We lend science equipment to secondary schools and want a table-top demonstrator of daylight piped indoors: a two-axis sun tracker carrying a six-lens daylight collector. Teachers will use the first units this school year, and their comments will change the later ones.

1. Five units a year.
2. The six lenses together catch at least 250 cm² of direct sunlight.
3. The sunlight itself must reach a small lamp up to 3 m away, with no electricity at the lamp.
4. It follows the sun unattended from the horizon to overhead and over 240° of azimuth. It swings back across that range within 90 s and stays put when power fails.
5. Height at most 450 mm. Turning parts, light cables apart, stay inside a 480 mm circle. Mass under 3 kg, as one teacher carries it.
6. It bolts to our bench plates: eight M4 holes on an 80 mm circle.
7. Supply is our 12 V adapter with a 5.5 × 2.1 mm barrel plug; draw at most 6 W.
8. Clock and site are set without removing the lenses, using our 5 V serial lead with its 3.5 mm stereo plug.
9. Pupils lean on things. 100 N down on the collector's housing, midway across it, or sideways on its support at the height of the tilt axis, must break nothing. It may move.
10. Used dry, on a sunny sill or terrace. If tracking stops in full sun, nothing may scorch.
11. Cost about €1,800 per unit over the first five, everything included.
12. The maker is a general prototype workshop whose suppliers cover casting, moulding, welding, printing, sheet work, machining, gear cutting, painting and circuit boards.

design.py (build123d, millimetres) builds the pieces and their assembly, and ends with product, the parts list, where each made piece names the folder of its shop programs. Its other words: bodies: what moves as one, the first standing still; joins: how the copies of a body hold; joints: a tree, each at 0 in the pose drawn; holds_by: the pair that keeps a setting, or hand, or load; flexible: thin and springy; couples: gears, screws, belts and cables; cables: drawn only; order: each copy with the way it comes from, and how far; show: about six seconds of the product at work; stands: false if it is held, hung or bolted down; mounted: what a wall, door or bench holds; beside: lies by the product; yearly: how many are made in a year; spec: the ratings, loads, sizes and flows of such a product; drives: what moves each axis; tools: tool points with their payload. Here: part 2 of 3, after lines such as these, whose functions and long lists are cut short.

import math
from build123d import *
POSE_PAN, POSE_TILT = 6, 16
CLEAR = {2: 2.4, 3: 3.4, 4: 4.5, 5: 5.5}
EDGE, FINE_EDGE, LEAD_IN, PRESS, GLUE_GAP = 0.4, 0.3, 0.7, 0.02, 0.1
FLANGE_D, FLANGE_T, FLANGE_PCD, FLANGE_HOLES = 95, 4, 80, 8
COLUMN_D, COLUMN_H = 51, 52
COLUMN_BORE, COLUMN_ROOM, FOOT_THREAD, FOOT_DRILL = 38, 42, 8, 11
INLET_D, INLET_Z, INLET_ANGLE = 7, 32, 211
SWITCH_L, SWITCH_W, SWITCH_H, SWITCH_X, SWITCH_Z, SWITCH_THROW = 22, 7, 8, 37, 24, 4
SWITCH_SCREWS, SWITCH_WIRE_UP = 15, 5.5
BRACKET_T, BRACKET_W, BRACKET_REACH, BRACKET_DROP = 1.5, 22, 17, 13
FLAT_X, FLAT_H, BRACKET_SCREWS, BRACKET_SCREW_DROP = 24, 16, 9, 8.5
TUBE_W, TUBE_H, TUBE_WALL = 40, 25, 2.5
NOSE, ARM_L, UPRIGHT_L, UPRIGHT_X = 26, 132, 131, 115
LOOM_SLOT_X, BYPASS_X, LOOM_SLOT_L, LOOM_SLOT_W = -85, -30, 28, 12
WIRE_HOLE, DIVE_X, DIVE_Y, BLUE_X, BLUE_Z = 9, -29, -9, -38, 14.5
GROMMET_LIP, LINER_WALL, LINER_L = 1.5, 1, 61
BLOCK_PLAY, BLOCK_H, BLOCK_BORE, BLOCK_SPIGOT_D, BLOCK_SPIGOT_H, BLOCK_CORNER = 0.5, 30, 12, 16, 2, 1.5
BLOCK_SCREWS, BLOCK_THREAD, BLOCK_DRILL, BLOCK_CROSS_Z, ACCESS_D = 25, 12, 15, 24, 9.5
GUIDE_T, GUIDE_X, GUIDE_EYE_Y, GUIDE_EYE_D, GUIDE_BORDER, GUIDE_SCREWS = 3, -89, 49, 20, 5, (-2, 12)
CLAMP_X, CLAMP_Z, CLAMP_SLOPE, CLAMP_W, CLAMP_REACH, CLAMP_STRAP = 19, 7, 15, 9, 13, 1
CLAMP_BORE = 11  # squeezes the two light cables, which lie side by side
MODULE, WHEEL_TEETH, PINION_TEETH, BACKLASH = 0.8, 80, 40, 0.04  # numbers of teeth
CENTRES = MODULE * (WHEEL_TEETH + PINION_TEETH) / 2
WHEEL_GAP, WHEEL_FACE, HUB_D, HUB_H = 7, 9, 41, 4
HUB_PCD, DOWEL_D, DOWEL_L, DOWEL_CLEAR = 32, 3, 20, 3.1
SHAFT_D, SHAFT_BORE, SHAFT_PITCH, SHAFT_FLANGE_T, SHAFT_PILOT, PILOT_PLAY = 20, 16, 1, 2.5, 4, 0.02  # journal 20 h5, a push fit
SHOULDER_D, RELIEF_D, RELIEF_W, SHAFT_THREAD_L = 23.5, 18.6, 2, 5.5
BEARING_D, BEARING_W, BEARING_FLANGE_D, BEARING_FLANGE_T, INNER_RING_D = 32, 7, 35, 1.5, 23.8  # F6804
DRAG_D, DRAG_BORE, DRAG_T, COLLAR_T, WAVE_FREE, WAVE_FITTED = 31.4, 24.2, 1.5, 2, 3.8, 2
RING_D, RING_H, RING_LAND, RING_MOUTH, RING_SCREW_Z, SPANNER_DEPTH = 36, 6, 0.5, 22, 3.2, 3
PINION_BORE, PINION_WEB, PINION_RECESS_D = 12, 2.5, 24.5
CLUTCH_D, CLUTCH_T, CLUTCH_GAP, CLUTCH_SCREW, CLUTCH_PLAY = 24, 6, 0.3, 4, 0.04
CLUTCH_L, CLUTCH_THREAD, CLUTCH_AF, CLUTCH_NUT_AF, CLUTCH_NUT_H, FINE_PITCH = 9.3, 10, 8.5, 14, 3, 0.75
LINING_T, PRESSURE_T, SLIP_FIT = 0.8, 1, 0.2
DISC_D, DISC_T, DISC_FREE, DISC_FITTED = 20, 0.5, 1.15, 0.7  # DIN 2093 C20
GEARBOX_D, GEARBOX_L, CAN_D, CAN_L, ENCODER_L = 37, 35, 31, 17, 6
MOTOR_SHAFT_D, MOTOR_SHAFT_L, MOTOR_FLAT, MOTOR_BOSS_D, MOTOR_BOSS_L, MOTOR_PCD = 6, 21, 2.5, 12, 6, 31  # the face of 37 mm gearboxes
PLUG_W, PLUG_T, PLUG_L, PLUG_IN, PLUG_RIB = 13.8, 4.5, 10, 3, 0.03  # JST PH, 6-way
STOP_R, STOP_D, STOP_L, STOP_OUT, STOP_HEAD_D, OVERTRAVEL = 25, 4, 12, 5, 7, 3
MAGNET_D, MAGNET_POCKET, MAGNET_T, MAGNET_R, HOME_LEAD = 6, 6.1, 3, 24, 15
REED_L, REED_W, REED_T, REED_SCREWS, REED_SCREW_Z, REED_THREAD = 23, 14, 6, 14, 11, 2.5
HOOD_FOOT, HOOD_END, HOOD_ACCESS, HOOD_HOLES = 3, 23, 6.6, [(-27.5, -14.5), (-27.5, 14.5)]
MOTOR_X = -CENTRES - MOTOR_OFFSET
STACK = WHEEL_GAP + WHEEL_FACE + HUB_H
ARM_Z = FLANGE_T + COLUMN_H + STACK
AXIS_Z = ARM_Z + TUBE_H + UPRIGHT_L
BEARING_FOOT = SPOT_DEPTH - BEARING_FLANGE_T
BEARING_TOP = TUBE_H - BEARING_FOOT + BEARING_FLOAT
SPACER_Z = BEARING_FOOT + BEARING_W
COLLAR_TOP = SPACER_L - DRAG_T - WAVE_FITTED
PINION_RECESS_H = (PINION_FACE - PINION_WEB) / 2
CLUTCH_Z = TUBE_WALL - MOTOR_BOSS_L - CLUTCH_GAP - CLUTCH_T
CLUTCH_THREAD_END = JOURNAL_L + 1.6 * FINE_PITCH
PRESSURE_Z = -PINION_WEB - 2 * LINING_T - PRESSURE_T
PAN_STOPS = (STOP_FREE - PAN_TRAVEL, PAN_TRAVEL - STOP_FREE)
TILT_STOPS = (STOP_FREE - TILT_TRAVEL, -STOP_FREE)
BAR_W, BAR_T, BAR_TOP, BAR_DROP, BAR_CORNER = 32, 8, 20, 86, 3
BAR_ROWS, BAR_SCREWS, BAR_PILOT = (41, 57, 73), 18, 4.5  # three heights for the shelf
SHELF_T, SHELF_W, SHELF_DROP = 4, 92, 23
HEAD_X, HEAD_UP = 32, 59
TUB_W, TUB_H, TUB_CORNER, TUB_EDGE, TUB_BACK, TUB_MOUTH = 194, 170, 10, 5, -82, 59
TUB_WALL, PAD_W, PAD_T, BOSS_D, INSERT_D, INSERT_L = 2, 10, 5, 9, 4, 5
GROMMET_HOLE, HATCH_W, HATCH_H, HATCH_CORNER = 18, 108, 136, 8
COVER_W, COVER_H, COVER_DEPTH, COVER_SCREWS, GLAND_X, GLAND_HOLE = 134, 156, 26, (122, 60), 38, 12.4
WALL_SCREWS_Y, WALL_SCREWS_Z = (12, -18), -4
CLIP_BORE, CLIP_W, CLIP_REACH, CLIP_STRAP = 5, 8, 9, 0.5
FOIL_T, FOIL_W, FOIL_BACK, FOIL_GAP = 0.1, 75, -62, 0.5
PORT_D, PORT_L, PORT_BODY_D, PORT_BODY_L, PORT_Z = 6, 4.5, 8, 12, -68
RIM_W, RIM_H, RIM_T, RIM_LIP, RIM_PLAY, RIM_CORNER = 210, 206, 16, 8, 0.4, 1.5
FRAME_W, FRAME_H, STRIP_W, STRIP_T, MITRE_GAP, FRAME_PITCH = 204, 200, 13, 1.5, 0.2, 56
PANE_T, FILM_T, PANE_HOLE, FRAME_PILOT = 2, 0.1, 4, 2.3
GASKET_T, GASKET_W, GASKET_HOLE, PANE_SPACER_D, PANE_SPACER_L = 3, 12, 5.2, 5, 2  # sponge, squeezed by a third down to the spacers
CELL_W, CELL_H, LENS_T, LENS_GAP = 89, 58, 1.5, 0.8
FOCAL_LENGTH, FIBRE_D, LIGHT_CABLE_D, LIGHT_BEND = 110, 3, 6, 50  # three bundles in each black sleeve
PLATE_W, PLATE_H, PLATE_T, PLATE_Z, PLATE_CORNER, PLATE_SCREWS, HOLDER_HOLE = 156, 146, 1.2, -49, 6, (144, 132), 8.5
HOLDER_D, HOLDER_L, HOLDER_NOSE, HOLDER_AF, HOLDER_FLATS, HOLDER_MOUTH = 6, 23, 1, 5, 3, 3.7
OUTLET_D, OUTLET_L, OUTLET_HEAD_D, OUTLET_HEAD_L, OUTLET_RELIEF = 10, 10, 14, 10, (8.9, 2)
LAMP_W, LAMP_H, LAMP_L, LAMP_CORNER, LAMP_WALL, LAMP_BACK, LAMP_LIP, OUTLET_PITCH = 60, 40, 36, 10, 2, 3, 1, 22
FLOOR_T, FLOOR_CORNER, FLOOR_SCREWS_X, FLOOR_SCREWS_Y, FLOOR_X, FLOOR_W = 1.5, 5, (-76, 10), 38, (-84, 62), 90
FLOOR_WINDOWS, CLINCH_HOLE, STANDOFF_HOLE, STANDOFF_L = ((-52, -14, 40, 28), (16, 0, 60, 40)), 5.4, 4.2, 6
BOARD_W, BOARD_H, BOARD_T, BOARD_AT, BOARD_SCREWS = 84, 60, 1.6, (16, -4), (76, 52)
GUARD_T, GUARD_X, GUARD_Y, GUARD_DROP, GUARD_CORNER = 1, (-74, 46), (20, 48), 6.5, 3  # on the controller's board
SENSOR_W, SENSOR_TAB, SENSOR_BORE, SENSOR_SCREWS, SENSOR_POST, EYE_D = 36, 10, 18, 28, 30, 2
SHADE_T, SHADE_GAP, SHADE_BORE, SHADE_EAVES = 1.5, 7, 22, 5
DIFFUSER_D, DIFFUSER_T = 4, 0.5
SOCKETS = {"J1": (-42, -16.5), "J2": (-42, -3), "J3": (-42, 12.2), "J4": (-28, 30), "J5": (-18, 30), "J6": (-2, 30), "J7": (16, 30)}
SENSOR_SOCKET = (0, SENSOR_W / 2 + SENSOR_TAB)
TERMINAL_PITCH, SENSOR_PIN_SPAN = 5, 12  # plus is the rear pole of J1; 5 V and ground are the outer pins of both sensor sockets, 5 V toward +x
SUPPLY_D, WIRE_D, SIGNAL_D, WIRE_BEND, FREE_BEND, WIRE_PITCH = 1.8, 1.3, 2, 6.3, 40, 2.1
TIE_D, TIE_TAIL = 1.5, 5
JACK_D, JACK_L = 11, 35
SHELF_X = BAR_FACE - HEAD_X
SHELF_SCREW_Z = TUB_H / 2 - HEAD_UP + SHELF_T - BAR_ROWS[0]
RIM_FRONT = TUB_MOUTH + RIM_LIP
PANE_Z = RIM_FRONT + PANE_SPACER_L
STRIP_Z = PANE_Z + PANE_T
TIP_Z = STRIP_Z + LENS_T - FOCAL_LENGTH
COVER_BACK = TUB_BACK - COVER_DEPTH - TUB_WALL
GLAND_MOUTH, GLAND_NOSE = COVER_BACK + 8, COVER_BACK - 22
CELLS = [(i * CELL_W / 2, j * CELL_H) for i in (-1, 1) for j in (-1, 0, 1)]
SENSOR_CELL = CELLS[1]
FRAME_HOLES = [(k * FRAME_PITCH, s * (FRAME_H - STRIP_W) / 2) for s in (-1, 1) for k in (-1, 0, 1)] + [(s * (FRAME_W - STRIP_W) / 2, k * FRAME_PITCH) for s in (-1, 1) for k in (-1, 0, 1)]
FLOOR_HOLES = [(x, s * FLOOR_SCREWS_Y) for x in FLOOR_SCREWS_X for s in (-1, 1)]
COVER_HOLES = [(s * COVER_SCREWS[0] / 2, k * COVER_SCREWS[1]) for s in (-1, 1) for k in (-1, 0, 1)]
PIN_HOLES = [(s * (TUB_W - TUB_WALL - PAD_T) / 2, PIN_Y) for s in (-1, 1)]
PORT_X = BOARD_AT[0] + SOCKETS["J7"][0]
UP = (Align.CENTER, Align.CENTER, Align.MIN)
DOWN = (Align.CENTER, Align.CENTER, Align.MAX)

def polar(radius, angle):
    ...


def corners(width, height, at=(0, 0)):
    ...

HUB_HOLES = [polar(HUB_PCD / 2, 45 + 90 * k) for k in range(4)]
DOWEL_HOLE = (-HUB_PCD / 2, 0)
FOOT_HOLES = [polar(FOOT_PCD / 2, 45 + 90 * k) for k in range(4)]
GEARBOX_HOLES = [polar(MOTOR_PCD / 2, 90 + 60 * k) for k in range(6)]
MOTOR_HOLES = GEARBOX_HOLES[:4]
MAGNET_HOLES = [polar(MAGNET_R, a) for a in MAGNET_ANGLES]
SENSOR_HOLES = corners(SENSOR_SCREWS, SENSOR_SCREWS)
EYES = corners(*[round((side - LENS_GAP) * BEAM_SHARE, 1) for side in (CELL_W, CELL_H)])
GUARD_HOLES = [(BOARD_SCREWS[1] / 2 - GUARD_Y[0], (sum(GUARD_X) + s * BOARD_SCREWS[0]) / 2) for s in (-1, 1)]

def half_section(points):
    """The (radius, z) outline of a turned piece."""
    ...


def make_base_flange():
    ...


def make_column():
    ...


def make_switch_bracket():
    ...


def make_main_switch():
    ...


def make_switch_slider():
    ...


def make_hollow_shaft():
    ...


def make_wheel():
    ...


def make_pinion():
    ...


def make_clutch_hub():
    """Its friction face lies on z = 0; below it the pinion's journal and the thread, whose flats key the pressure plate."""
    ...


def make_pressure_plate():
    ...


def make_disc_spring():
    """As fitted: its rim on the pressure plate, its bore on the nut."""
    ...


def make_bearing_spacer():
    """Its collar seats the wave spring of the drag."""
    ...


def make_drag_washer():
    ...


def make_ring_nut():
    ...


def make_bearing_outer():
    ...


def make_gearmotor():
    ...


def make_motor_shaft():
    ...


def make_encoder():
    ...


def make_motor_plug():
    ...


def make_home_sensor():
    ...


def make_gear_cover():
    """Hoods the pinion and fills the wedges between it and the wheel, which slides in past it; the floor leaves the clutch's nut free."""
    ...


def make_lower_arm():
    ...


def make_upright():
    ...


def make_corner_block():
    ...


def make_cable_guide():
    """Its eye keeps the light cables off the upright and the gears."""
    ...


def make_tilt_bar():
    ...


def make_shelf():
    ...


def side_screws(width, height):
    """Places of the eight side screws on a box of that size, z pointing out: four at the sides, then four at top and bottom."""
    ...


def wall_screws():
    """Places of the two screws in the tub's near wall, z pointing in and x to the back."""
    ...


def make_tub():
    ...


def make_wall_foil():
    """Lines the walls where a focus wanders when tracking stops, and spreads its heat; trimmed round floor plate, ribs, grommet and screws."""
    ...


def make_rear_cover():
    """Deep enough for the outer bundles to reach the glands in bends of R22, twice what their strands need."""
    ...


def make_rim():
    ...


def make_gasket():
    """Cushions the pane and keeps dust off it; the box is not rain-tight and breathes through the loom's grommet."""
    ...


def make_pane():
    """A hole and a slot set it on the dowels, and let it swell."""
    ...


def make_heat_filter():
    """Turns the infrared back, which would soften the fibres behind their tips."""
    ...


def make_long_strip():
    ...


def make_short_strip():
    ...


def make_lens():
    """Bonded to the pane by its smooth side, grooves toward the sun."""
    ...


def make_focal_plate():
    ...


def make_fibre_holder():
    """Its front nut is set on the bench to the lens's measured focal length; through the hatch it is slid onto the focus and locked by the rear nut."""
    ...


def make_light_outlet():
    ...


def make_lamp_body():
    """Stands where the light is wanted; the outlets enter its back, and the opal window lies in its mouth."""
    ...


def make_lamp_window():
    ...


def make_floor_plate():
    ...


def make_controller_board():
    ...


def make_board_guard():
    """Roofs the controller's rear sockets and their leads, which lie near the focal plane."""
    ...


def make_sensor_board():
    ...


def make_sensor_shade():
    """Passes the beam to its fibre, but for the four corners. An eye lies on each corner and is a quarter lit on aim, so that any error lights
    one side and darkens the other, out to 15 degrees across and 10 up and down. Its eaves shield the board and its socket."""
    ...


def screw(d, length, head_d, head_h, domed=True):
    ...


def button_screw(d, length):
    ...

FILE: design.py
def countersunk_screw(d, length):
    with BuildPart() as part:
        revolve(half_section([(0, 0), (0, -length), (d / 2, -length), (d / 2, -0.62 * d), (1.12 * d, 0)]), Axis.Z)
    return part.part


def sleeve(outside, bore, height, z=0):
    with BuildPart() as part:
        with Locations((0, 0, z)):
            Cylinder(outside / 2, height, align=UP)
        if bore:
            Hole(bore / 2)
    return part.part


def nut(d, across_flats, height):
    with BuildPart() as part:
        with BuildSketch():
            RegularPolygon(across_flats / 2, 6, major_radius=False)
            Circle(d / 2, mode=Mode.SUBTRACT)
        extrude(amount=height)
    return part.part


def make_clinch_nut():
    with BuildPart() as part:
        Cylinder(7.9 / 2, 2, align=UP)
        Cylinder(CLINCH_HOLE / 2, 0.9, align=DOWN)
        Hole(2)
    return part.part


def make_gland():
    with BuildPart() as gland:
        with BuildSketch():
            RegularPolygon(7.5, 6, major_radius=False)
        extrude(amount=3.5)
        revolve(half_section([(0, -8), (6, -8), (6, 5.5), (8.3, 5.5), (8.3, 17), (6, 22), (0, 22)]), Axis.Z)
        Hole(3.25)
    return gland.part


def grommet(length, width, wall):
    """For a round hole or a slot in a wall that lies on z = 0."""
    with BuildPart() as part:
        for grow, z, height, mode in ((GROMMET_LIP, -GROMMET_LIP, GROMMET_LIP, Mode.ADD), (0, 0, wall, Mode.ADD), (GROMMET_LIP, wall, GROMMET_LIP, Mode.ADD),
                                      (-GROMMET_LIP, -GROMMET_LIP, wall + 2 * GROMMET_LIP, Mode.SUBTRACT)):
            with BuildSketch(Plane.XY.offset(z)) as outline:
                if length > width:
                    SlotOverall(length + 2 * grow, width + 2 * grow)
                else:
                    Circle(width / 2 + grow)
            extrude(outline.sketch, height, mode=mode)
    return part.part


def p_clip(bore, width, reach, strap):
    """A strap round cables that run along y, reach beside its screw on z."""
    with BuildPart() as clip:
        with BuildSketch(Plane.XZ):
            with Locations((-width / 2, 0)):
                Rectangle(reach + width / 2, 2 * strap, align=Align.MIN)
            with Locations((reach, bore / 2 + strap)):
                Circle(bore / 2 + strap)
                Circle(bore / 2, mode=Mode.SUBTRACT)
        extrude(amount=width / 2, both=True)
        Hole(CLEAR[3] / 2)
    return clip.part


def make_service_port():
    """Takes the 3.5 mm stereo plug of a USB serial lead, TTL-232R-5V-AJ, by which clock, site and the sensor's zero are set with the lenses on."""
    with BuildPart() as port:
        Cylinder(PORT_BODY_D / 2, PORT_BODY_L, align=UP)
        Cylinder(PORT_D / 2, PORT_L, align=DOWN)
        with Locations((0, 0, PORT_BODY_L - 2)):
            Cylinder(1.8, PORT_BODY_L + PORT_L, align=DOWN, mode=Mode.SUBTRACT)
    return port.part


def make_cord_bush():
    """Its barb springs out behind the column's wall."""
    bore, shank, wall = SUPPLY_D + 0.3, INLET_D / 2, (COLUMN_D - COLUMN_BORE) / 2 + 0.5
    with BuildPart() as bush:
        revolve(half_section([(bore, 1), (shank + 1, 1), (shank + 1, 0), (shank, 0), (shank, -wall), (shank + 0.6, -wall), (shank - 0.3, -wall - 2), (bore, -wall - 2)]), Axis.Z)
    return bush.part


def make_supply_socket():
    """Takes the adapter's 5.5 x 2.1 barrel plug."""
    with BuildPart() as jack:
        revolve(half_section([(0, 0), (3, 0), (JACK_D / 2, 10), (JACK_D / 2, JACK_L), (2.85, JACK_L), (2.85, JACK_L - 9.5), (1, JACK_L - 9.5), (1, JACK_L - 1), (0, JACK_L - 1)]), Axis.Z)
    return jack.part


# ---------------------------------------------------------------- frames

FLIP = Rot(180, 0, 0)
BASE = Rot(0, 0, -POSE_PAN)
BRACKET = BASE * Pos(FLAT_X, 0, FLANGE_T + SWITCH_Z - BRACKET_T)
SWITCH = BASE * Pos(SWITCH_X, 0, FLANGE_T + SWITCH_Z)
INLET = BASE * Rot(0, 0, INLET_ANGLE) * Pos(0, 0, FLANGE_T + INLET_Z)
JACK = Plane((-216, -47, JACK_D / 2), z_dir=(-1, -2, 0)).location
PAN = Pos(0, 0, ARM_Z)
TILT = Plane((TUBE_H / 2 - UPRIGHT_X, 0, AXIS_Z), x_dir=(0, 0, 1), z_dir=(-1, 0, 0)).location
JOINTS, TURNS = (PAN, TILT), (-POSE_PAN, POSE_TILT)
HUBS = [joint * Rot(0, 0, turn) for joint, turn in zip(JOINTS, TURNS)]
WHEELS = [hub * Pos(0, 0, -WHEEL_GAP) for hub in HUBS]
MOTORS = [joint * Pos(MOTOR_X, 0, TUBE_WALL) for joint in JOINTS]
ROTORS = [joint * Pos(-CENTRES, 0, 0) * Rot(0, 0, 180 / PINION_TEETH - turn * WHEEL_TEETH / PINION_TEETH) for joint, turn in zip(JOINTS, TURNS)]
CLUTCHES = [place * Pos(0, 0, CLUTCH_Z) for place in ROTORS]
ENCODERS = [motor * Pos(0, 0, GEARBOX_L + CAN_L) * Rot(0, 0, turn) for motor, turn in zip(MOTORS, (80, 205))]
PLUGS = [encoder * Pos(CAN_D / 2 - PLUG_IN, 0, ENCODER_L - PLUG_T - 0.5) for encoder in ENCODERS]
BEARINGS = [joint * seat for joint in JOINTS for seat in (Pos(0, 0, BEARING_FOOT), Pos(0, 0, BEARING_TOP) * FLIP)]
RINGS = [hub * Pos(0, 0, BEARING_TOP) * Rot(0, 0, turn) for hub, turn in zip(HUBS, (-110, -90))]
REEDS = [joint * Plane((0, TUBE_W / 2, 0), x_dir=(-1, 0, 0), z_dir=(0, 1, 0)).location for joint in JOINTS]
CORNER = Pos(-UPRIGHT_X, 0, ARM_Z + TUBE_H) * Rot(0, 0, 180)
GUIDE = TILT * Pos(GUIDE_X, 0, -GUIDE_T)
CLAMP = PAN * Location((CLAMP_X, TUBE_W / 2, CLAMP_Z), (-90, 0, CLAMP_SLOPE - 90))
HEAD = Pos(0, 0, AXIS_Z) * Rot(90 - POSE_TILT, 0, 0) * Pos(HEAD_X, HEAD_UP, 0)
FLOOR = HEAD * Pos(0, -TUB_H / 2, 0) * Rot(-90, 0, 0)
SHELF = FLOOR * Pos(SHELF_X, 0, -SHELF_T)
BOARD = FLOOR * Pos(*BOARD_AT, TUB_WALL + STANDOFF_L)
GUARD = BOARD * Pos(sum(GUARD_X) / 2, GUARD_Y[0], BOARD_T + SHADE_GAP) * Rot(0, 0, 90)
PORT = FLOOR * Pos(PORT_X, -PORT_Z, TUB_WALL)
CLIPS = [HEAD * place * Pos(0, 0, TUB_WALL + FOIL_T) for place in wall_screws()]
SENSOR = HEAD * Pos(*SENSOR_CELL, PLATE_Z + SENSOR_POST)
GLANDS = [HEAD * Pos(s * GLAND_X, 0, COVER_BACK) * FLIP for s in (-1, 1)]
TIE = Plane((-121, 132, 206), x_dir=(-3, 0.4, 0), z_dir=(-0.4, -3, -1.7)).location
LAMP = Plane((210, 342, LAMP_H / 2), x_dir=(0, -1, 0), z_dir=(-1, 0, 0)).location
OUTLETS = [LAMP * Pos(s * OUTLET_PITCH / 2, 0, 0) * FLIP for s in (1, -1)]

if __name__ == "__main__":
    shaft, wheel, pinion, spacer, ring_nut = make_hollow_shaft(), make_wheel(), make_pinion(), make_bearing_spacer(), make_ring_nut()
    gearmotor, motor_shaft, encoder, plug, reed = make_gearmotor(), make_motor_shaft(), make_encoder(), make_motor_plug(), make_home_sensor()
    outer_ring, inner_ring = make_bearing_outer(), sleeve(INNER_RING_D, SHAFT_D, BEARING_W)
    lens, holder, outlet, gland, clinch_nut = make_lens(), make_fibre_holder(), make_light_outlet(), make_gland(), make_clinch_nut()
    long_strip, short_strip, cord_bush = make_long_strip(), make_short_strip(), make_cord_bush()
    round_grommet, oval_grommet = grommet(WIRE_HOLE, WIRE_HOLE, TUBE_WALL), grommet(LOOM_SLOT_L, LOOM_SLOT_W, TUBE_WALL)
    shaft_liner = sleeve(SHAFT_BORE - GLUE_GAP, SHAFT_BORE - 2 * LINER_WALL, LINER_L, -STACK - BAR_T - 0.5)
    m3x6, m3x8, m3x14, m3x25 = (button_screw(3, length) for length in (6, 8, 14, 25))
    m4x10, m4x12, m4x22 = (button_screw(4, length) for length in (10, 12, 22))
    m2x5, m5x12, tapping, m3x10_sunk = screw(2, 5, 4, 1.6), screw(5, 12, 8.5, 5, False), screw(2.9, 13, 5.5, 2.4), countersunk_screw(3, 10)
    clutch_grub, grub_8, dowel, stop_pin = sleeve(CLUTCH_SCREW, 0, 8, -8), sleeve(3, 0, 8, -8), sleeve(DOWEL_D, 0, DOWEL_L), sleeve(STOP_D, 0, STOP_L)
    magnet, insert, standoff = sleeve(MAGNET_D, 0, MAGNET_T), sleeve(INSERT_D, 3, INSERT_L, -INSERT_L), sleeve(STANDOFF_HOLE, 3, STANDOFF_L)
    washer, shade_spacer, m6_nut, m10_nut, m12_nut = sleeve(12, 6.4, 1.6), sleeve(6, 3.2, SHADE_GAP), nut(6, 10, 3), nut(10, 16, 5), nut(12, 18, 6)
    stop_screw, m4_nut, home_screw = screw(4, 6, STOP_HEAD_D, 4, False), nut(4, 7, 3.2), screw(REED_THREAD, 6, 5, 2.1)
    pane_spacer, diffuser = sleeve(PANE_SPACER_D, 3.2, PANE_SPACER_L), sleeve(DIFFUSER_D, 0, DIFFUSER_T, -DIFFUSER_T)
    clutch_hub, pressure_plate, disc_spring, drag_washer = make_clutch_hub(), make_pressure_plate(), make_disc_spring(), make_drag_washer()
    lining, clutch_nut = sleeve(CLUTCH_D, PINION_BORE + SLIP_FIT, LINING_T, -LINING_T), nut(CLUTCH_THREAD, CLUTCH_NUT_AF, CLUTCH_NUT_H)
    wave_spring, gear_cover = sleeve(DRAG_D, DRAG_BORE, WAVE_FITTED), make_gear_cover()
    sensor_post, wall_clip, m3_nut = sleeve(STANDOFF_HOLE, 3, SENSOR_POST), p_clip(CLIP_BORE, CLIP_W, CLIP_REACH, CLIP_STRAP), nut(3, 5.5, 2.4)
    assembly = Compound(children=[
        BASE * make_base_flange(),  # Base flange-1
        BASE * Pos(0, 0, FLANGE_T) * make_column(),  # Column-1
        *[BASE * Pos(x, y, 0.09) * FLIP * m3x10_sunk for x, y in FOOT_HOLES],  # Foot screw
        BRACKET * make_switch_bracket(),  # Switch bracket-1
        *[BRACKET * Location((BRACKET_T, s * BRACKET_SCREWS / 2, BRACKET_T - BRACKET_SCREW_DROP), (0, 90, 0)) * m3x6 for s in (-1, 1)],  # Bracket screw
        SWITCH * make_main_switch(),  # Main switch-1
        SWITCH * make_switch_slider(),  # Switch slider-1
        *[SWITCH * Pos(0, s * SWITCH_SCREWS / 2, -BRACKET_T) * FLIP * m2x5 for s in (-1, 1)],  # Switch screw
        *[place * Location((COLUMN_D / 2, 0, 0), (0, 90, 0)) * cord_bush for place in (INLET, BASE * Pos(0, 0, FLANGE_T + SWITCH_Z + SWITCH_WIRE_UP))],  # Cord bush
        JACK * make_supply_socket(),  # Supply socket-1
        *[hub * shaft for hub in HUBS],  # Hollow shaft
        *[hub * shaft_liner for hub in HUBS],  # Shaft liner
        *[place * wheel for place in WHEELS],  # Wheel
        *[place * Pos(x, y, SHAFT_FLANGE_T) * m4x22 for place in WHEELS for x, y in HUB_HOLES],  # Hub screw
        *[place * Pos(*DOWEL_HOLE, SHAFT_FLANGE_T - DOWEL_L) * dowel for place in WHEELS],  # Hub dowel
        *[place * Pos(x, y, -MAGNET_T) * magnet for place, (x, y) in zip(WHEELS, MAGNET_HOLES)],  # Home magnet
        *[place * Pos(*polar(STOP_R, a), STOP_OUT - STOP_L) * stop_pin for place, stops in zip(WHEELS, (PAN_STOPS, TILT_STOPS)) for a in stops],  # Stop pin
        *[joint * Pos(-STOP_R, 0, 0) * FLIP * stop_screw for joint in JOINTS],  # Stop screw
        *[joint * Pos(-STOP_R, 0, TUBE_WALL) * m4_nut for joint in JOINTS],  # Stop nut
        *[place * outer_ring for place in BEARINGS],  # Bearing outer
        *[place * inner_ring for place in BEARINGS],  # Bearing inner
        *[hub * Pos(0, 0, SPACER_Z) * spacer for hub in HUBS],  # Bearing spacer
        *[hub * Pos(0, 0, SPACER_Z + COLLAR_TOP) * wave_spring for hub in HUBS],  # Wave spring
        *[hub * Pos(0, 0, SPACER_Z + COLLAR_TOP + WAVE_FITTED) * drag_washer for hub in HUBS],  # Drag washer
        *[place * ring_nut for place in RINGS],  # Ring nut
        *[place * Location((SHAFT_D / 2 + 8, 0, RING_SCREW_Z), (0, 90, 0)) * grub_8 for place in RINGS],  # Ring set screw
        PAN * make_lower_arm(),  # Lower arm-1
        TILT * make_upright(),  # Upright-1
        CORNER * make_corner_block(),  # Corner block-1
        CORNER * sleeve(BLOCK_BORE - GLUE_GAP, BLOCK_BORE - 2 * LINER_WALL, BLOCK_H + 3, -TUBE_WALL),  # Corner liner-1
        *[PAN * place * round_grommet for place in (Location((DIVE_X, DIVE_Y, TUBE_H), (180, 0, 0)), Location((BLUE_X, -TUBE_W / 2, BLUE_Z), (-90, 0, 0)))],  # Round grommet
        *[joint * Location((x, TUBE_W / 2, TUBE_H / 2), (90, 0, 0)) * oval_grommet for joint, x in ((PAN, BYPASS_X), (PAN, LOOM_SLOT_X), (TILT, LOOM_SLOT_X))],  # Oval grommet
        *[CORNER * Pos(0, s * BLOCK_SCREWS / 2, -TUBE_WALL) * FLIP * m5x12 for s in (-1, 1)],  # Corner screw
        *[CORNER * Location((TUBE_H / 2, s * BLOCK_SCREWS / 2, BLOCK_CROSS_Z), (0, 90, 0)) * m4x12 for s in (-1, 1)],  # Upright screw
        GUIDE * make_cable_guide(),  # Cable guide-1
        *[GUIDE * Pos(0, y, 0) * FLIP * m3x6 for y in GUIDE_SCREWS],  # Guide screw
        CLAMP * p_clip(CLAMP_BORE, CLAMP_W, CLAMP_REACH, CLAMP_STRAP),  # Cable clamp-1
        CLAMP * Pos(0, 0, 2 * CLAMP_STRAP) * m3x6,  # Clamp screw-1
        *[place * gearmotor for place in MOTORS],  # Gearmotor
        *[place * Pos(0, 0, TUBE_WALL) * motor_shaft for place in ROTORS],  # Motor shaft
        ENCODERS[0] * encoder,  # Azimuth encoder-1
        ENCODERS[1] * encoder,  # Elevation encoder-1
        *[place * plug for place in PLUGS],  # Motor plug
        *[place * Pos(x, y, -TUBE_WALL) * FLIP * m3x6 for place in MOTORS for x, y in MOTOR_HOLES],  # Motor screw
        *[place * clutch_hub for place in CLUTCHES],  # Clutch hub
        *[place * Location((MOTOR_FLAT + 8, 0, CLUTCH_T / 2), (0, 90, 0)) * clutch_grub for place in CLUTCHES],  # Pinion set screw
        *[place * Pos(0, 0, z) * lining for place in CLUTCHES for z in (0, -LINING_T - PINION_WEB)],  # Clutch lining
        *[place * Pos(0, 0, PINION_RECESS_H - LINING_T) * pinion for place in CLUTCHES],  # Pinion
        *[place * Pos(0, 0, PRESSURE_Z) * pressure_plate for place in CLUTCHES],  # Pressure plate
        *[place * Pos(0, 0, PRESSURE_Z) * disc_spring for place in CLUTCHES],  # Disc spring
        *[place * Pos(0, 0, PRESSURE_Z - DISC_FITTED - CLUTCH_NUT_H) * clutch_nut for place in CLUTCHES],  # Clutch nut
        *[joint * gear_cover for joint in JOINTS],  # Gear cover
        *[joint * Pos(x, y, -HOOD_FOOT) * FLIP * m3x6 for joint in JOINTS for x, y in HOOD_HOLES],  # Gear cover screw
        *[place * reed for place in REEDS],  # Home sensor
        *[place * Pos(s * REED_SCREWS / 2, REED_SCREW_Z, REED_T / 2) * home_screw for place in REEDS for s in (-1, 1)],  # Home screw
        HUBS[1] * Pos(0, 0, -STACK) * make_tilt_bar(),  # Tilt bar-1
        SHELF * make_shelf(),  # Shelf-1
        *[SHELF * Location((SHELF_T, s * BAR_SCREWS / 2, SHELF_SCREW_Z), (0, 90, 0)) * m4x10 for s in (-1, 1)],  # Shelf screw
        HEAD * make_tub(),  # Tub-1
        *[HEAD * place * insert for place in side_screws(TUB_W, TUB_H)],  # Insert
        *[HEAD * Pos(x, y, PLATE_Z) * insert for x, y in corners(*PLATE_SCREWS)],  # Insert
        *[HEAD * Pos(x, y, TUB_BACK) * FLIP * insert for x, y in COVER_HOLES],  # Insert
        HEAD * Location((-TUB_W / 2, -HEAD_UP, 0), (0, 90, 0)) * grommet(GROMMET_HOLE, GROMMET_HOLE, TUB_WALL),  # Tub grommet-1
        HEAD * make_wall_foil(),  # Wall foil-1
        *[place * wall_clip for place in CLIPS],  # Wall clip
        *[HEAD * place * FLIP * m3x6 for place in wall_screws()],  # Wall screw
        *[place * Pos(0, 0, 2 * CLIP_STRAP) * m3_nut for place in CLIPS],  # Wall nut
        PORT * make_service_port(),  # Service port-1
        PORT * Pos(0, 0, -TUB_WALL - 2) * nut(PORT_D, 8, 2),  # Port nut-1
        FLOOR * Pos(0, 0, TUB_WALL) * make_floor_plate(),  # Floor plate-1
        *[FLOOR * Pos(x, y, TUB_WALL + FLOOR_T) * clinch_nut for x, y in FLOOR_HOLES],  # Clinch nut
        *[FLOOR * Pos(x, y, -SHELF_T) * FLIP * m4x10 for x, y in FLOOR_HOLES],  # Floor screw
        *[BOARD * Pos(x, y, -STANDOFF_L) * standoff for x, y in corners(*BOARD_SCREWS)],  # Standoff
        BOARD * make_controller_board(),  # Controller board-1
        *[BOARD * Pos(x, y, BOARD_T) * m3x6 for x, y in corners(*BOARD_SCREWS)[::2]],  # Board screw
        *[GUARD * Pos(x, y, -SHADE_GAP) * shade_spacer for x, y in GUARD_HOLES],  # Guard spacer
        GUARD * make_board_guard(),  # Board guard-1
        *[GUARD * Pos(x, y, GUARD_T) * m3x14 for x, y in GUARD_HOLES],  # Guard screw
        HEAD * Pos(0, 0, PLATE_Z) * make_focal_plate(),  # Focal plate-1
        *[HEAD * Pos(x, y, PLATE_Z + PLATE_T) * m3x8 for x, y in corners(*PLATE_SCREWS)],  # Plate screw
        *[HEAD * Pos(x, y, TIP_Z) * holder for x, y in CELLS],  # Fibre holder
        *[HEAD * Pos(x, y, z) * washer for z in (PLATE_Z - 1.6, PLATE_Z + PLATE_T) for x, y in CELLS],  # Holder washer
        *[HEAD * Pos(x, y, z) * m6_nut for z in (PLATE_Z - 4.6, PLATE_Z + PLATE_T + 1.6) for x, y in CELLS],  # Holder nut
        *[SENSOR * Pos(x, y, -SENSOR_POST) * sensor_post for x, y in SENSOR_HOLES],  # Sensor post
        SENSOR * make_sensor_board(),  # Sensor board-1
        *[SENSOR * Pos(x, y, BOARD_T) * shade_spacer for x, y in SENSOR_HOLES],  # Shade spacer
        SENSOR * Pos(0, 0, BOARD_T + SHADE_GAP) * make_sensor_shade(),  # Sensor shade-1
        *[SENSOR * Pos(x, y, BOARD_T + SHADE_GAP) * diffuser for x, y in EYES],  # Diffuser
        *[SENSOR * Pos(x, y, BOARD_T + SHADE_GAP + SHADE_T) * m3x14 for x, y in SENSOR_HOLES],  # Shade screw
        HEAD * make_rim(),  # Rim-1
        *[HEAD * Pos(x, y, STRIP_Z - FINE_EDGE - DOWEL_L) * dowel for x, y in PIN_HOLES],  # Rim dowel
        *[HEAD * place * m3x14 for place in side_screws(RIM_W, RIM_H)[:4]],  # Short rim screw
        *[HEAD * place * m3x25 for place in side_screws(RIM_W, RIM_H)[4:]],  # Long rim screw
        HEAD * Pos(0, 0, RIM_FRONT) * make_gasket(),  # Gasket-1
        *[HEAD * Pos(x, y, RIM_FRONT) * pane_spacer for x, y in FRAME_HOLES],  # Pane spacer
        HEAD * Pos(0, 0, PANE_Z) * make_pane(),  # Pane-1
        HEAD * Pos(0, 0, PANE_Z) * make_heat_filter(),  # Heat filter-1
        *[HEAD * Pos(x, y, STRIP_Z) * lens for x, y in CELLS],  # Lens
        *[HEAD * Rot(0, 0, a) * Pos(0, (STRIP_W - FRAME_H) / 2, STRIP_Z) * long_strip for a in (0, 180)],  # Long strip
        *[HEAD * Rot(0, 0, a) * Pos(0, (STRIP_W - FRAME_W) / 2, STRIP_Z) * short_strip for a in (90, 270)],  # Short strip
        *[HEAD * Pos(x, y, STRIP_Z + STRIP_T) * tapping for x, y in FRAME_HOLES],  # Frame screw
        HEAD * Pos(0, 0, TUB_BACK) * make_rear_cover(),  # Rear cover-1
        *[HEAD * Pos(x, y, TUB_BACK - TUB_WALL) * FLIP * m3x8 for x, y in COVER_HOLES],  # Cover screw
        *[place * gland for place in GLANDS],  # Gland
        *[place * Pos(0, 0, -TUB_WALL - 6) * m12_nut for place in GLANDS],  # Gland nut
        LAMP * make_lamp_body(),  # Lamp body-1
        *[place * outlet for place in OUTLETS],  # Light outlet
        *[place * Pos(0, 0, -LAMP_BACK) * FLIP * m10_nut for place in OUTLETS],  # Outlet nut
        LAMP * Pos(0, 0, LAMP_L - PANE_T) * make_lamp_window(),  # Lamp window-1
    ])


# ---------------------------------------------------------------- product

def copies(name, *numbers):
    """The names of copies: copies("Lens", 1, 6) is Lens-1 to Lens-6."""
    return [f"{name}-{k}" for k in range(numbers[0], numbers[-1] + 1)]


def at(frame, x=0, y=0, z=0):
    return (frame * Pos(x, y, z)).position


def way(frame, x, y, z):
    return at(frame, x, y, z) - at(frame)


def made(folder, material, finish, **more):
    return {"folder": folder, "material": material, "finish": finish, **more}


def thread(male, d, pitch, start, end):
    return {"male": male, "d": d, "pitch": pitch, "from": start, "to": end}


def put(names, direction=None, travel=30):
    names = [names] if isinstance(names, str) else names
    return {"put": names, "from": direction, "travel": travel} if direction else {"put": names}


X, Y, Z = Vector(1, 0, 0), Vector(0, 1, 0), Vector(0, 0, 1)
SUN, HEAD_TOP = way(HEAD, 0, 0, 1), way(HEAD, 0, 1, 0)
ENCODER_COPIES = ["Azimuth encoder-1", "Elevation encoder-1"]


def hub_steps(k):
    """Wheel and shaft of joint k, built on the column or the tilt bar."""
    out = way(JOINTS[k - 1], 0, 0, 1)
    return [
        put(f"Hub dowel-{k}", out), put(f"Wheel-{k}", out), put([f"Home magnet-{k}", *copies("Stop pin", 2 * k - 1, 2 * k)], out),
        put(f"Hollow shaft-{k}", out, 40), put(f"Shaft liner-{k}", out, 65), put(copies("Hub screw", 4 * k - 3, 4 * k), out, 60)]


def drive_steps(k):
    """Stop, bearings, drag, motor, clutch, gear cover and home sensor of joint k, fitted to its tube; flat pads on both rings press the bearings in, the second as far as the spacer."""
    out, nose = way(JOINTS[k - 1], 0, 0, 1), way(JOINTS[k - 1], 1, 0, 0)
    return [
        put(f"Stop screw-{k}", -out), {"put": [f"Stop nut-{k}"], "path": [out * 6, nose * 60]},
        put([f"Bearing outer-{2 * k - 1}", f"Bearing inner-{2 * k - 1}"], -out),
        put(f"Bearing spacer-{k}", out), put(f"Wave spring-{k}", out), put(f"Drag washer-{k}", out), put([f"Bearing outer-{2 * k}", f"Bearing inner-{2 * k}"], out),
        put([f"Gearmotor-{k}", f"Motor shaft-{k}", ENCODER_COPIES[k - 1]], out, 50),
        put(copies("Motor screw", 4 * k - 3, 4 * k), -out), put(f"Clutch hub-{k}", -out), put(f"Pinion set screw-{k}", way(ROTORS[k - 1], 1, 0, 0), 15),
        *[put(name, -out) for name in (f"Clutch lining-{2 * k - 1}", f"Pinion-{k}", f"Clutch lining-{2 * k}", f"Pressure plate-{k}", f"Disc spring-{k}", f"Clutch nut-{k}")],
        put(f"Gear cover-{k}", -out), put(copies("Gear cover screw", 2 * k - 1, 2 * k), -out),
        put(f"Motor plug-{k}", way(PLUGS[k - 1], 1, 0, 0), 10), put(f"Home sensor-{k}", Y), put(copies("Home screw", 2 * k - 1, 2 * k), Y)]


def rotor(k):
    """What turns with the motor's shaft of joint k; the pinion does so only by the friction of its linings."""
    return [f"{name}-{k}" for name in ("Motor shaft", "Clutch hub", "Pinion set screw", "Pinion", "Pressure plate", "Disc spring", "Clutch nut")] + copies("Clutch lining", 2 * k - 1, 2 * k)


def lock_steps(k):
    """Ring nut of joint k."""
    # the set screw has a nylon tip that spares the thread
    return [put(f"Ring nut-{k}", way(JOINTS[k - 1], 0, 0, 1)), put(f"Ring set screw-{k}", way(RINGS[k - 1], 1, 0, 0), 12)]


def side_steps(sides, ends):
    """Eight copies that go in from the four sides of the head."""
    return [put(sides[:2], -X), put(sides[2:], X), put(ends[:2], -HEAD_TOP), put(ends[2:], HEAD_TOP)]


AL, SHEET_AL, BLACK, WHITE = "aluminium 6061-T6", "aluminium 5052-H32", "#1c1c20 anodised", "#e6e4dc paint"
GEARMOTOR = "DC gear motor 37 mm with encoder, 12 V 2 W, 3000:1, 1.5 rpm, 1 N m, stall 0.9 A"
BEARING = "flanged ball bearing F6804-2RS 20 x 32 x 7"
SLIDE_SWITCH = "slide switch on-off 30 V 3 A"
RATIO = WHEEL_TEETH / PINION_TEETH
AXES = ((1, "azimuth"), (2, "elevation"))


def beside(route, shift):
    """A route of (body, corner) moved sideways by shift, which turns with it at each corner."""
    points = [corner for _, corner in route]
    legs = [(b - a).normalized() for a, b in zip(points, points[1:])]
    moved = []
    for (body, corner), before, after in zip(route, legs[:1] + legs, legs + legs[-1:]):
        shift -= before * shift.dot(before + after) / before.dot(before + after)
        moved.append((body, corner + shift))
    return moved


def cable(d, colour, radius, route):
    """A cable along a route of (body, corner), bent to that radius at each corner; where it lies free it sweeps wider."""
    points = [corner for _, corner in route]
    legs = [(b - a).normalized() for a, b in zip(points, points[1:])]
    through = [[route[0][0], points[0], legs[0]]]
    for (body, corner), before, after in zip(route[1:], legs, legs[1:]):
        reach = (FREE_BEND if corner.Z < INLET_Z else radius) * math.tan(math.radians(before.get_angle(after)) / 2)
        through += [[body, corner - before * reach, before], [body, corner + after * reach, after]]
    return {"d": d, "finish": f"{colour} rubber", "through": through + [[route[-1][0], points[-1], legs[-1]]]}


def on(body, frame, *points):
    return [(body, at(frame, *point)) for point in points]


def free(body, frame, *points):
    """Points of a cable that hangs free, each with its heading."""
    return [[body, at(frame, *point), way(frame, *heading).normalized()] for point, heading in points]


WORLD, MID, REAR = Location(), TUBE_H / 2, TUBE_W / 2 + 5
# The loom: behind the azimuth gearbox, up through the corner, out of the upright's back and round into the elevation shaft
LOOM = [
    *on("arm", PAN, (-62, REAR + 1, MID), (-74, REAR + 1, MID), (-UPRIGHT_X, 0, MID)),
    *on("arm", TILT, (-96, 0, MID), (-76, REAR + 7, MID), (-62, REAR + 2, 40), (-42, REAR - 3, 47), (-14, 8, 56), (0, 0, 45)),
    *on("head", FLOOR, (-TUB_W / 2 + 17, 0, TUB_H / 2 - HEAD_UP), (-TUB_W / 2 + 34, 0, 10), (-TUB_W / 2 + 43, 0, 10))]
LOOM_PLACES = [(0.5, -0.87), (-0.5, -0.87), (0.5, 0.87), (-0.5, 0.87), (1, 0), (-1, 0), (0, -1.73), (-1.5, -0.87), (0, 1.73), (0, 0)]
STRANDS = [beside(LOOM, Vector(0, y, z) * WIRE_PITCH) for y, z in LOOM_PLACES]


def to_socket(name, across):
    """The last corners of a wire to a socket of the controller, beside its neighbours by across."""
    x, y = SOCKETS[name]
    z = BOARD_T + 3
    if x == -BOARD_W / 2:
        return on("head", BOARD, (x - 9, y + across, z), (x, y + across, z))
    return under_guard(0, across) + on("head", BOARD, (x, y + 8 + across, z), (x, y, z))


def under_guard(lane, across):
    """Beside the board, under the guard's lip and up into its shade."""
    x = -BOARD_W / 2 - 13 - lane - across
    return on("head", BOARD, (x, GUARD_Y[0] - 4, 0.5), (x, GUARD_Y[0] + 4, 0.5), (x, BOARD_H / 2 + 8 + lane + across, BOARD_T + 3))

def supply_wire(s):
    """From the column's room up the azimuth shaft, over the ring nut and through the lower arm to the loom."""
    route = on("pedestal", WORLD, (0, 0, ARM_Z - 28)) + on("arm", PAN, (0, 0, 38), (-20, -6, 38), (DIVE_X, DIVE_Y, 30), (DIVE_X, DIVE_Y, MID), (BYPASS_X - 1, REAR, MID), (-48, REAR, MID))
    return beside(route, Vector(0.3, -1, 0).normalized() * s * WIRE_PITCH / 2)[1:]


def supply_lead(s):
    """From the adapter's socket along the floor to the inlet in the column."""
    route = on("pedestal", JACK, (0, 0, 0), (0, 0, -8)) + on("pedestal", WORLD, (-203, -21, 1), (-188, 3, 1), (-170, 19, 1), (-110, 21, 3), (-66, 9, 16), (-44, -6, 25)) + on("pedestal", INLET, (33, 0, 0), (14, 0, 0))
    return beside(route, Vector(0.85, -0.5, 0) * s * WIRE_PITCH / 2)


def switch_wire(s):
    return on("pedestal", SWITCH, (-SWITCH_W / 2, s * WIRE_PITCH / 2, SWITCH_WIRE_UP), (-22, s * WIRE_PITCH / 2, SWITCH_WIRE_UP))


def pan_motor_wire(k):
    return beside(on("arm", PLUGS[0], (PLUG_L, 0, PLUG_T / 2), (PLUG_L + 7, 0, PLUG_T / 2)) + on("arm", PAN, (-47, REAR + 5, 34), (-51, REAR + 2, MID + 4)), way(PLUGS[0], 0, k * WIRE_PITCH, 0))


def tilt_motor_wire(k):
    return beside(on("arm", PLUGS[1], (PLUG_L - 4, -PLUG_W / 2, PLUG_T / 2), (PLUG_L - 4, -PLUG_W / 2 - 14, PLUG_T / 2)) + on("arm", TILT, (-66, REAR, 55)), way(PLUGS[1], k * WIRE_PITCH, 0, 0))


def sensor_wire(k):
    """From the sun sensor to the near wall and down it through two clips, ahead of the focal plane, then under the guard, with half a twist, to the controller."""
    (x, y), z, across, lane = SOCKETS["J6"], BOARD_T + 3, k * (WIRE_D + SIGNAL_D) / 2, 6
    pin = -k * SENSOR_PIN_SPAN / 2
    wall = (CLIP_REACH, CLIP_BORE / 2 + CLIP_STRAP + across)
    top, foot = SENSOR_SOCKET[1] + 9 - across, HEAD_UP + 16.5 + WALL_SCREWS_Y[1]
    return (on("head", SENSOR, (pin, SENSOR_SOCKET[1], z), (pin, top, z))
            + on("head", CLIPS[0], (wall[0], top - WALL_SCREWS_Y[0], wall[1])) + on("head", CLIPS[1], (wall[0], -foot, wall[1]))
            + on("head", BOARD, (-BOARD_W / 2 - 13 - lane - across, GUARD_Y[0] - 4 + across, 0.5)) + under_guard(lane, across)[2:]
            + on("head", BOARD, (-BOARD_W / 2, y + 8 + lane, z + across), (SOCKETS["J5"][0], y + 8 + lane - across, z), (x + pin, y + 8 + lane - across, z), (x + pin, y, z)))


def service_lead():
    """From the controller under the focal plate's edge to the service port."""
    (x, y), z = SOCKETS["J7"], BOARD_T + 3
    return on("head", BOARD, (x, y, z), (x, y + 7, z), (x, y + 19, 0)) + on("head", PORT, (0, -PORT_BODY_D / 2, STANDOFF_L))


def fibre(x, y):
    """A bundle, potted in its holder with clear resin and polished; from there in two equal arcs to its column's gland, where three enter one sleeve."""
    start = Vector(x, y, TIP_Z - HOLDER_L)
    out, up = polar(FIBRE_D / math.sqrt(3), 120 * y / CELL_H)
    end = Vector(math.copysign(GLAND_X + out, x), up, GLAND_MOUTH)
    aside, drop = Vector(end.X - x, end.Y - y, 0), start.Z - end.Z
    turn, side = 2 * math.atan2(aside.length, drop), aside.normalized()
    place = lambda a: (side * (1 - math.cos(a)) - Z * math.sin(a)) * drop / (2 * math.sin(turn))
    heading = lambda a: side * math.sin(a) - Z * math.cos(a)
    arcs = [(start + place(a), heading(a)) for a in (0, turn / 2, turn)] + [(end - place(a), heading(a)) for a in (turn / 2, 0)]
    return {"d": FIBRE_D, "finish": "#e8f0f4 plastic", "through": free("head", HEAD, *arcs)}


def light_cable(k):
    """From a gland in a loop, which takes up the elevation, to the guide on the upright; along the lower arm to the clamp by the azimuth axis;
    then down to the sill, where a bight takes up the azimuth, and on to its outlet in the lamp. No bend is under LIGHT_BEND."""
    s = 2 * k - 1
    bend = LIGHT_BEND + k * LIGHT_CABLE_D
    through = free("head", HEAD, *[((s * GLAND_X, 0, z), (0, 0, -1)) for z in (GLAND_MOUTH, GLAND_NOSE)], ((s * GLAND_X - bend, 0, GLAND_NOSE - bend), (-1, 0, 0)))
    through += free("head", HEAD, ((-GLAND_X - LIGHT_BEND, 0, GLAND_NOSE - bend), (-1, 0, 0))) if k else []
    pair = free("arm", TIE, ((0, 0, 0), (0, 0, 1))) + free("arm", GUIDE, ((0, GUIDE_EYE_Y, GUIDE_T / 2), (-6, -3.5, -7)))
    pair += free("arm", WORLD, ((-47, 41, 108), (9, -2, -3.7)))
    pair += free("arm", CLAMP, *[((CLAMP_REACH, y, CLAMP_BORE / 2 + CLAMP_STRAP), (0, 1, 0)) for y in (-CLAMP_W / 2, CLAMP_W / 2)])
    pair += free("pedestal", Pos(0, 0, LIGHT_CABLE_D / 2), ((152, 76, 40), (8, 5, -4)), ((268, 162, 0), (4, 3, 0)), ((360, 220, 0), (4, 3, 0)), ((383, 291, 0), (-1, 3, 0)), ((312, 342, 0), (-1, 0, 0)))
    through += [[body, point + heading.cross(Z).normalized() * s * LIGHT_CABLE_D / 2, heading] for body, point, heading in pair]
    through += free("pedestal", OUTLETS[k], ((0, 0, OUTLET_HEAD_L), (0, 0, -1)))
    return {"d": LIGHT_CABLE_D, "finish": "black rubber", "through": through}


def cable_tie(body, frame, d):
    """Once round two cables that lie side by side, with its tail standing out."""
    a, b = d + TIE_D / 2, (d + TIE_D) / 2
    return {"d": TIE_D, "finish": "black plastic", "through": free(
        body, frame, ((a, -1, 0), (0, -1, 0)), ((0, -b, 0), (-1, 0, 0)), ((-a, 0, 0), (0, 1, 0)), ((0, b, 0), (1, 0, 0)), ((a + TIE_TAIL, 0, 0), (1, 0, 0)))}


# 12 V, 2 A from an outside adapter: in-line socket, red and black pair, the red through the main switch, which cuts both drives, to terminal J1; 1.1 A fuse F1 and diode D1
# 5 V, 0.15 A from the 0.5 A step-down converter U1: Arduino Nano A1, clock U4, encoders, home and sun sensors
# Each gearmotor takes 0.15 A at 1 N m and 0.9 A stalled; its bridge limits it to 0.21 A, the 2 N m that its gearbox bears, and its clutch slips before that
# Azimuth gearmotor: bridge U2, socket J2, white and black pair; its encoder by a four-core lead to J2
# Elevation gearmotor: bridge U3, socket J3, red and black pair; its encoder by a four-core lead to J3
# Home sensors: azimuth by the blue two-core lead to J4, elevation by a black one to J5
# Sun sensor and thermistor: red and black pair for 5 V and a white five-core lead, to J6. There are no brakes, fans or stop button.
# Service port: a three-core lead to J7, the Nano's serial line: sleeve to pin 1 (ground), tip to pin 2 (the Nano receives), ring to pin 3 (the Nano sends)
# The supply pair is 20 AWG, to a screw terminal; single wires are 26 AWG, 1.3 across, and the leads' cores 32 AWG, 0.55 across, as the JST PH contacts take them
# In the box the leads wear aluminised glass sleeving against a stray focus
CABLES = [
    cable(SUPPLY_D, "red", WIRE_BEND, supply_lead(1) + switch_wire(-1)[::-1]),
    cable(SUPPLY_D, "red", WIRE_BEND, switch_wire(1)[:1] + on("pedestal", SWITCH, (-SWITCH_X, WIRE_PITCH / 2, SWITCH_WIRE_UP)) + supply_wire(1) + STRANDS[0] + to_socket("J1", TERMINAL_PITCH / 2)),
    cable(SUPPLY_D, "black", WIRE_BEND, supply_lead(-1)[:-1] + on("pedestal", WORLD, (-0.3, 1, FLANGE_T + INLET_Z)) + supply_wire(-1) + STRANDS[1] + to_socket("J1", -TERMINAL_PITCH / 2)),
    cable(WIRE_D, "white", WIRE_BEND, pan_motor_wire(-1) + STRANDS[2] + to_socket("J2", -4)),
    cable(WIRE_D, "black", WIRE_BEND, pan_motor_wire(0) + STRANDS[3] + to_socket("J2", -2)),
    cable(SIGNAL_D, "black", WIRE_BEND, pan_motor_wire(1) + STRANDS[4] + to_socket("J2", 2)),
    cable(WIRE_D, "red", WIRE_BEND, tilt_motor_wire(-1) + STRANDS[6][6:] + to_socket("J3", -4)),
    cable(WIRE_D, "black", WIRE_BEND, tilt_motor_wire(0) + STRANDS[7][6:] + to_socket("J3", -2)),
    cable(SIGNAL_D, "black", WIRE_BEND, tilt_motor_wire(1) + STRANDS[8][6:] + to_socket("J3", 2)),
    cable(SIGNAL_D, "#3b8fc0", WIRE_BEND, on("arm", REEDS[0], (REED_L / 2, 4, REED_T / 2)) + on(
        "arm", PAN, (-20, REAR - 1, 5), (BYPASS_X + 4, REAR - 1, MID), (BYPASS_X + 4, 0, MID - 3), (BLUE_X + 3, -8, BLUE_Z), (BLUE_X - 1, -REAR, BLUE_Z), (-56, -22, MID), (-108, -22, MID),
        (-ARM_L - 5, -24, 5), (-ARM_L - 5, -3, 8), (-UPRIGHT_X, -2, 10)) + STRANDS[5][3:] + to_socket("J4", 0)),
    cable(SIGNAL_D, "black", WIRE_BEND, on("arm", REEDS[1], (REED_L / 2, 4, REED_T / 2)) + on("arm", TILT, (-46, REAR, 5), (-58, REAR + 8, 24)) + STRANDS[9][6:] + to_socket("J5", 2.2)),
    cable(WIRE_D, "red", WIRE_BEND, sensor_wire(-1)),
    cable(SIGNAL_D, "white", WIRE_BEND, sensor_wire(0)),
    cable(WIRE_D, "black", WIRE_BEND, sensor_wire(1)),
    cable(SIGNAL_D, "white", WIRE_BEND, service_lead()),
    *[fibre(x, y) for x, y in CELLS],
    *[light_cable(k) for k in (0, 1)],
    cable_tie("arm", TIE, LIGHT_CABLE_D),
    # pull relief of the supply lead, behind its bush
    cable_tie("pedestal", INLET * Plane.YZ.offset(15.7).location, WIRE_PITCH),
]

product = {
    "name": "Two-axis sun tracker with six-lens daylight collector",
    "yearly": 5,
    "pieces": {
        "Base flange": made("base_flange", AL, BLACK),
        "Column": made("column", AL, BLACK),
        "Switch bracket": made("switch_bracket", SHEET_AL, "aluminium"),
        "Hollow shaft": made("hollow_shaft", "aluminium 7075-T6", "aluminium", threads=[thread(True, SHAFT_D, SHAFT_PITCH, [0, 0, BEARING_TOP], [0, 0, BEARING_TOP + SHAFT_THREAD_L])]),
        "Wheel": made("wheel", "aluminium 7075-T6", "aluminium"),
        "Pinion": made("pinion", "brass C360", "brass"),
        "Clutch hub": made("clutch_hub", "stainless steel 303", "stainless steel", threads=[thread(True, CLUTCH_THREAD, FINE_PITCH, [0, 0, -CLUTCH_THREAD_END], [0, 0, -CLUTCH_L])]),
        "Pressure plate": made("pressure_plate", "stainless steel 304", "stainless steel"),
        "Drag washer": made("drag_washer", "acetal (POM)", "black plastic"),
        "Cable guide": made("cable_guide", "acetal (POM)", "black plastic"),
        "Gear cover": made("gear_cover", "PA12", "black plastic"),
        "Bearing spacer": made("bearing_spacer", AL, "aluminium"),
        "Ring nut": made("ring_nut", AL, "aluminium", threads=[thread(False, SHAFT_D, SHAFT_PITCH, [0, 0, 0], [0, 0, RING_H])]),
        "Lower arm": made("lower_arm", AL, BLACK),
        "Upright": made("upright", AL, BLACK),
        "Corner block": made("corner_block", AL, "aluminium"),
        "Tilt bar": made("tilt_bar", AL, BLACK),
        "Shelf": made("shelf", SHEET_AL, BLACK),
        "Tub": made("tub", "PA12", WHITE),
        "Rear cover": made("rear_cover", "PA12", WHITE),
        "Rim": made("rim", "ASA", "#dcdcdc plastic"),
        "Gasket": made("gasket", "foam", "black rubber"),
        "Pane": made("pane", "acrylic", "clear"),
        "Long strip": made("long_strip", SHEET_AL, "#d2d2d2 paint"),
        "Short strip": made("short_strip", SHEET_AL, "#d2d2d2 paint"),
        "Focal plate": made("focal_plate", SHEET_AL, "aluminium"),
        "Fibre holder": made("fibre_holder", "brass C360", "brass", threads=[thread(True, HOLDER_D, FINE_PITCH, [0, 0, -HOLDER_NOSE], [0, 0, -HOLDER_L])]),
        "Light outlet": made("light_outlet", AL, "aluminium", threads=[thread(True, OUTLET_D, FINE_PITCH, [0, 0, -OUTLET_RELIEF[1]], [0, 0, -OUTLET_L])]),
        "Lamp body": made("lamp_body", "PA12", WHITE),
        "Lamp window": made("lamp_window", "acrylic", "white plastic"),
        "Board guard": made("board_guard", SHEET_AL, "aluminium"),
        "Floor plate": made("floor_plate", SHEET_AL, "aluminium"),
        "Sensor shade": made("sensor_shade", SHEET_AL, "aluminium"),
        "Controller board": made("controller_board", "FR4", "green plastic"),
        "Sensor board": made("sensor_board", "FR4", "green plastic"),
        "Gearmotor": {"bought": GEARMOTOR, "finish": "zinc steel", "grams": 175, "threads": [thread(False, 3, 0.5, [x, y, 0], [x, y, 5]) for x, y in GEARBOX_HOLES]},
        "Motor shaft": {"bought": GEARMOTOR, "finish": "steel", "grams": 6},
        "Azimuth encoder": {"bought": GEARMOTOR, "finish": "black plastic", "grams": 5},
        "Elevation encoder": {"bought": GEARMOTOR, "finish": "#a9b08c plastic", "grams": 5},
        "Motor plug": {"bought": "keyed plug JST PH, 6-way, 2 mm pitch", "finish": "black plastic", "grams": 0.5},
        "Clutch lining": {"bought": "friction washer 24 x 12.2 x 0.8, resin-bonded, friction 0.33", "finish": "#5a4632 plastic", "material": "phenolic laminate", "grams": 0.5},
        "Disc spring": {"bought": f"disc spring DIN 2093 C20, 20 x 10.2 x 0.5, free height {DISC_FREE}, 250 N at {DISC_FITTED}", "finish": "blackened steel", "material": "spring steel", "grams": 0.9},
        "Clutch nut": {"bought": "panel nut M10 x 0.75, 14 across flats, 3 high", "finish": "brass", "grams": 2.4, "threads": [thread(False, CLUTCH_THREAD, FINE_PITCH, [0, 0, 0], [0, 0, CLUTCH_NUT_H])]},
        "Wave spring": {"bought": f"wave spring for a 32 bore, free height {WAVE_FREE}, 89 N at {WAVE_FITTED}", "finish": "blackened steel", "material": "spring steel", "grams": 1.1},
        "Cable clamp": {"bought": f"nylon P-clip {CLAMP_BORE}, for M3", "finish": "black plastic", "material": "PA6", "grams": 0.8},
        "Wall clip": {"bought": "steel P-clip 5, plastic-dipped, for M3", "finish": "zinc steel", "grams": 1},
        "Wall foil": {"bought": "aluminium foil tape 75 x 0.1, self-adhesive, cut to shape", "finish": "aluminium", "material": "aluminium 1050-H14", "grams": 12, "flexible": True},
        "Service port": {"bought": "panel jack socket for a 3.5 mm stereo plug, M6 x 0.5", "finish": "black plastic", "grams": 2, "threads": [thread(True, PORT_D, 0.5, [0, 0, 0], [0, 0, -PORT_L])]},
        "Port nut": {"bought": "panel nut M6 x 0.5, 8 across flats, 2 high", "finish": "chrome", "grams": 0.4, "threads": [thread(False, PORT_D, 0.5, [0, 0, 0], [0, 0, 2])]},
        "Bearing outer": {"bought": BEARING, "finish": "steel", "grams": 13},
        "Bearing inner": {"bought": BEARING, "finish": "steel", "grams": 7},
        "Home sensor": {"bought": "reed sensor, flange mount 23 x 14 x 6, 0.5 A", "finish": "black plastic", "grams": 3},
        "Main switch": {"bought": SLIDE_SWITCH, "finish": "black plastic", "grams": 3, "threads": [thread(False, 2, 0.4, [0, s * SWITCH_SCREWS / 2, 0], [0, s * SWITCH_SCREWS / 2, 5]) for s in (-1, 1)]},
        "Switch slider": {"bought": SLIDE_SWITCH, "finish": "brass", "grams": 1},
        "Lens": {"bought": "Fresnel lens 88.2 x 57.2 x 1.5, focal length 110", "finish": "clear", "material": "acrylic", "grams": 8},
        "Tub grommet": {"bought": "white grommet for an 18 hole", "finish": "#d8d6ce plastic", "material": "rubber", "grams": 1},
        "Round grommet": {"bought": "grommet for a 9 hole", "finish": "black rubber", "material": "rubber", "grams": 0.4},
        "Oval grommet": {"bought": "oval grommet for a 28 x 12 slot", "finish": "black rubber", "material": "rubber", "grams": 1},
        "Heat filter": {"bought": "clear infrared-reflecting film, self-adhesive, 178 x 174 x 0.1", "finish": "clear", "material": "PET", "grams": 4},
        "Diffuser": {"bought": "grey opal glass disc 4 x 0.5, passes 1 %", "finish": "white plastic", "material": "glass", "grams": 0.02},
        "Supply socket": {"bought": "in-line DC socket 5.5 x 2.1, 24 V 3 A", "finish": "black plastic", "grams": 5},
        "Cord bush": {"bought": "barbed sleeve grommet for a 7 hole", "finish": "black rubber", "material": "rubber", "grams": 0.3},
        "Shaft liner": {"bought": "PVC tube 16 x 14, cut to 61", "finish": "black plastic", "material": "PVC", "grams": 3.5},
        "Corner liner": {"bought": "PVC tube 12 x 10, cut to 33", "finish": "black plastic", "material": "PVC", "grams": 1.5},
        "Pane spacer": {"bought": "nylon spacer 5 x 3.2 x 2", "finish": "white plastic", "material": "PA6", "grams": 0.03},
        **{name: {"bought": "nylon spacer 6 x 3.2 x 7", "finish": "white plastic", "material": "PA6", "grams": 0.1} for name in ("Shade spacer", "Guard spacer")},
        "Upright screw": {"bought": "ISO7380 M4x12", "finish": "blackened steel"},  # in the outer wall, where a straight driver reaches it
        # all screws and nuts of the two joints, the corner and the shelf are fitted with medium thread-locker, which is no join
        **{name: {"bought": size, **({"finish": "stainless steel"} if size.startswith("ISO7380") else {})} for name, size in {
            "Foot screw": "ISO10642 M3x10", "Bracket screw": "ISO7380 M3x6", "Switch screw": "ISO7045 M2x5", "Hub screw": "ISO7380 M4x22",
            "Hub dowel": "ISO2338 3x20", "Home magnet": "MAGNET 6x3", "Stop pin": "ISO2338 4x12", "Stop screw": "ISO4762 M4x6", "Stop nut": "ISO4032 M4", "Ring set screw": "ISO4026 M3x8",
            "Corner screw": "ISO4762 M5x12", "Motor screw": "ISO7380 M3x6", "Pinion set screw": "ISO4026 M4x8", "Guide screw": "ISO7380 M3x6", "Clamp screw": "ISO7380 M3x6", "Gear cover screw": "ISO7380 M3x6",
            "Wall screw": "ISO7380 M3x6", "Wall nut": "ISO4032 M3", "Guard screw": "ISO7380 M3x14", "Sensor post": "STANDOFF M3x30", "Rim dowel": "ISO2338 3x20",
            "Home screw": "ISO7045 M2.5x6", "Shelf screw": "ISO7380 M4x10", "Insert": "INSERT M3x5", "Clinch nut": "CLINCH M4",
            "Floor screw": "ISO7380 M4x10", "Standoff": "STANDOFF M3x6", "Board screw": "ISO7380 M3x6", "Plate screw": "ISO7380 M3x8",
            "Holder washer": "ISO7089 M6", "Holder nut": "ISO4035 M6x0.75", "Shade screw": "ISO7380 M3x14", "Short rim screw": "ISO7380 M3x14",
            "Long rim screw": "ISO7380 M3x25", "Frame screw": "TAPPING 2.9x13", "Cover screw": "ISO7380 M3x8", "Gland": "GLAND M12",
            "Gland nut": "ISO4035 M12x1.5", "Outlet nut": "ISO4035 M10x0.75"}.items()},
    },
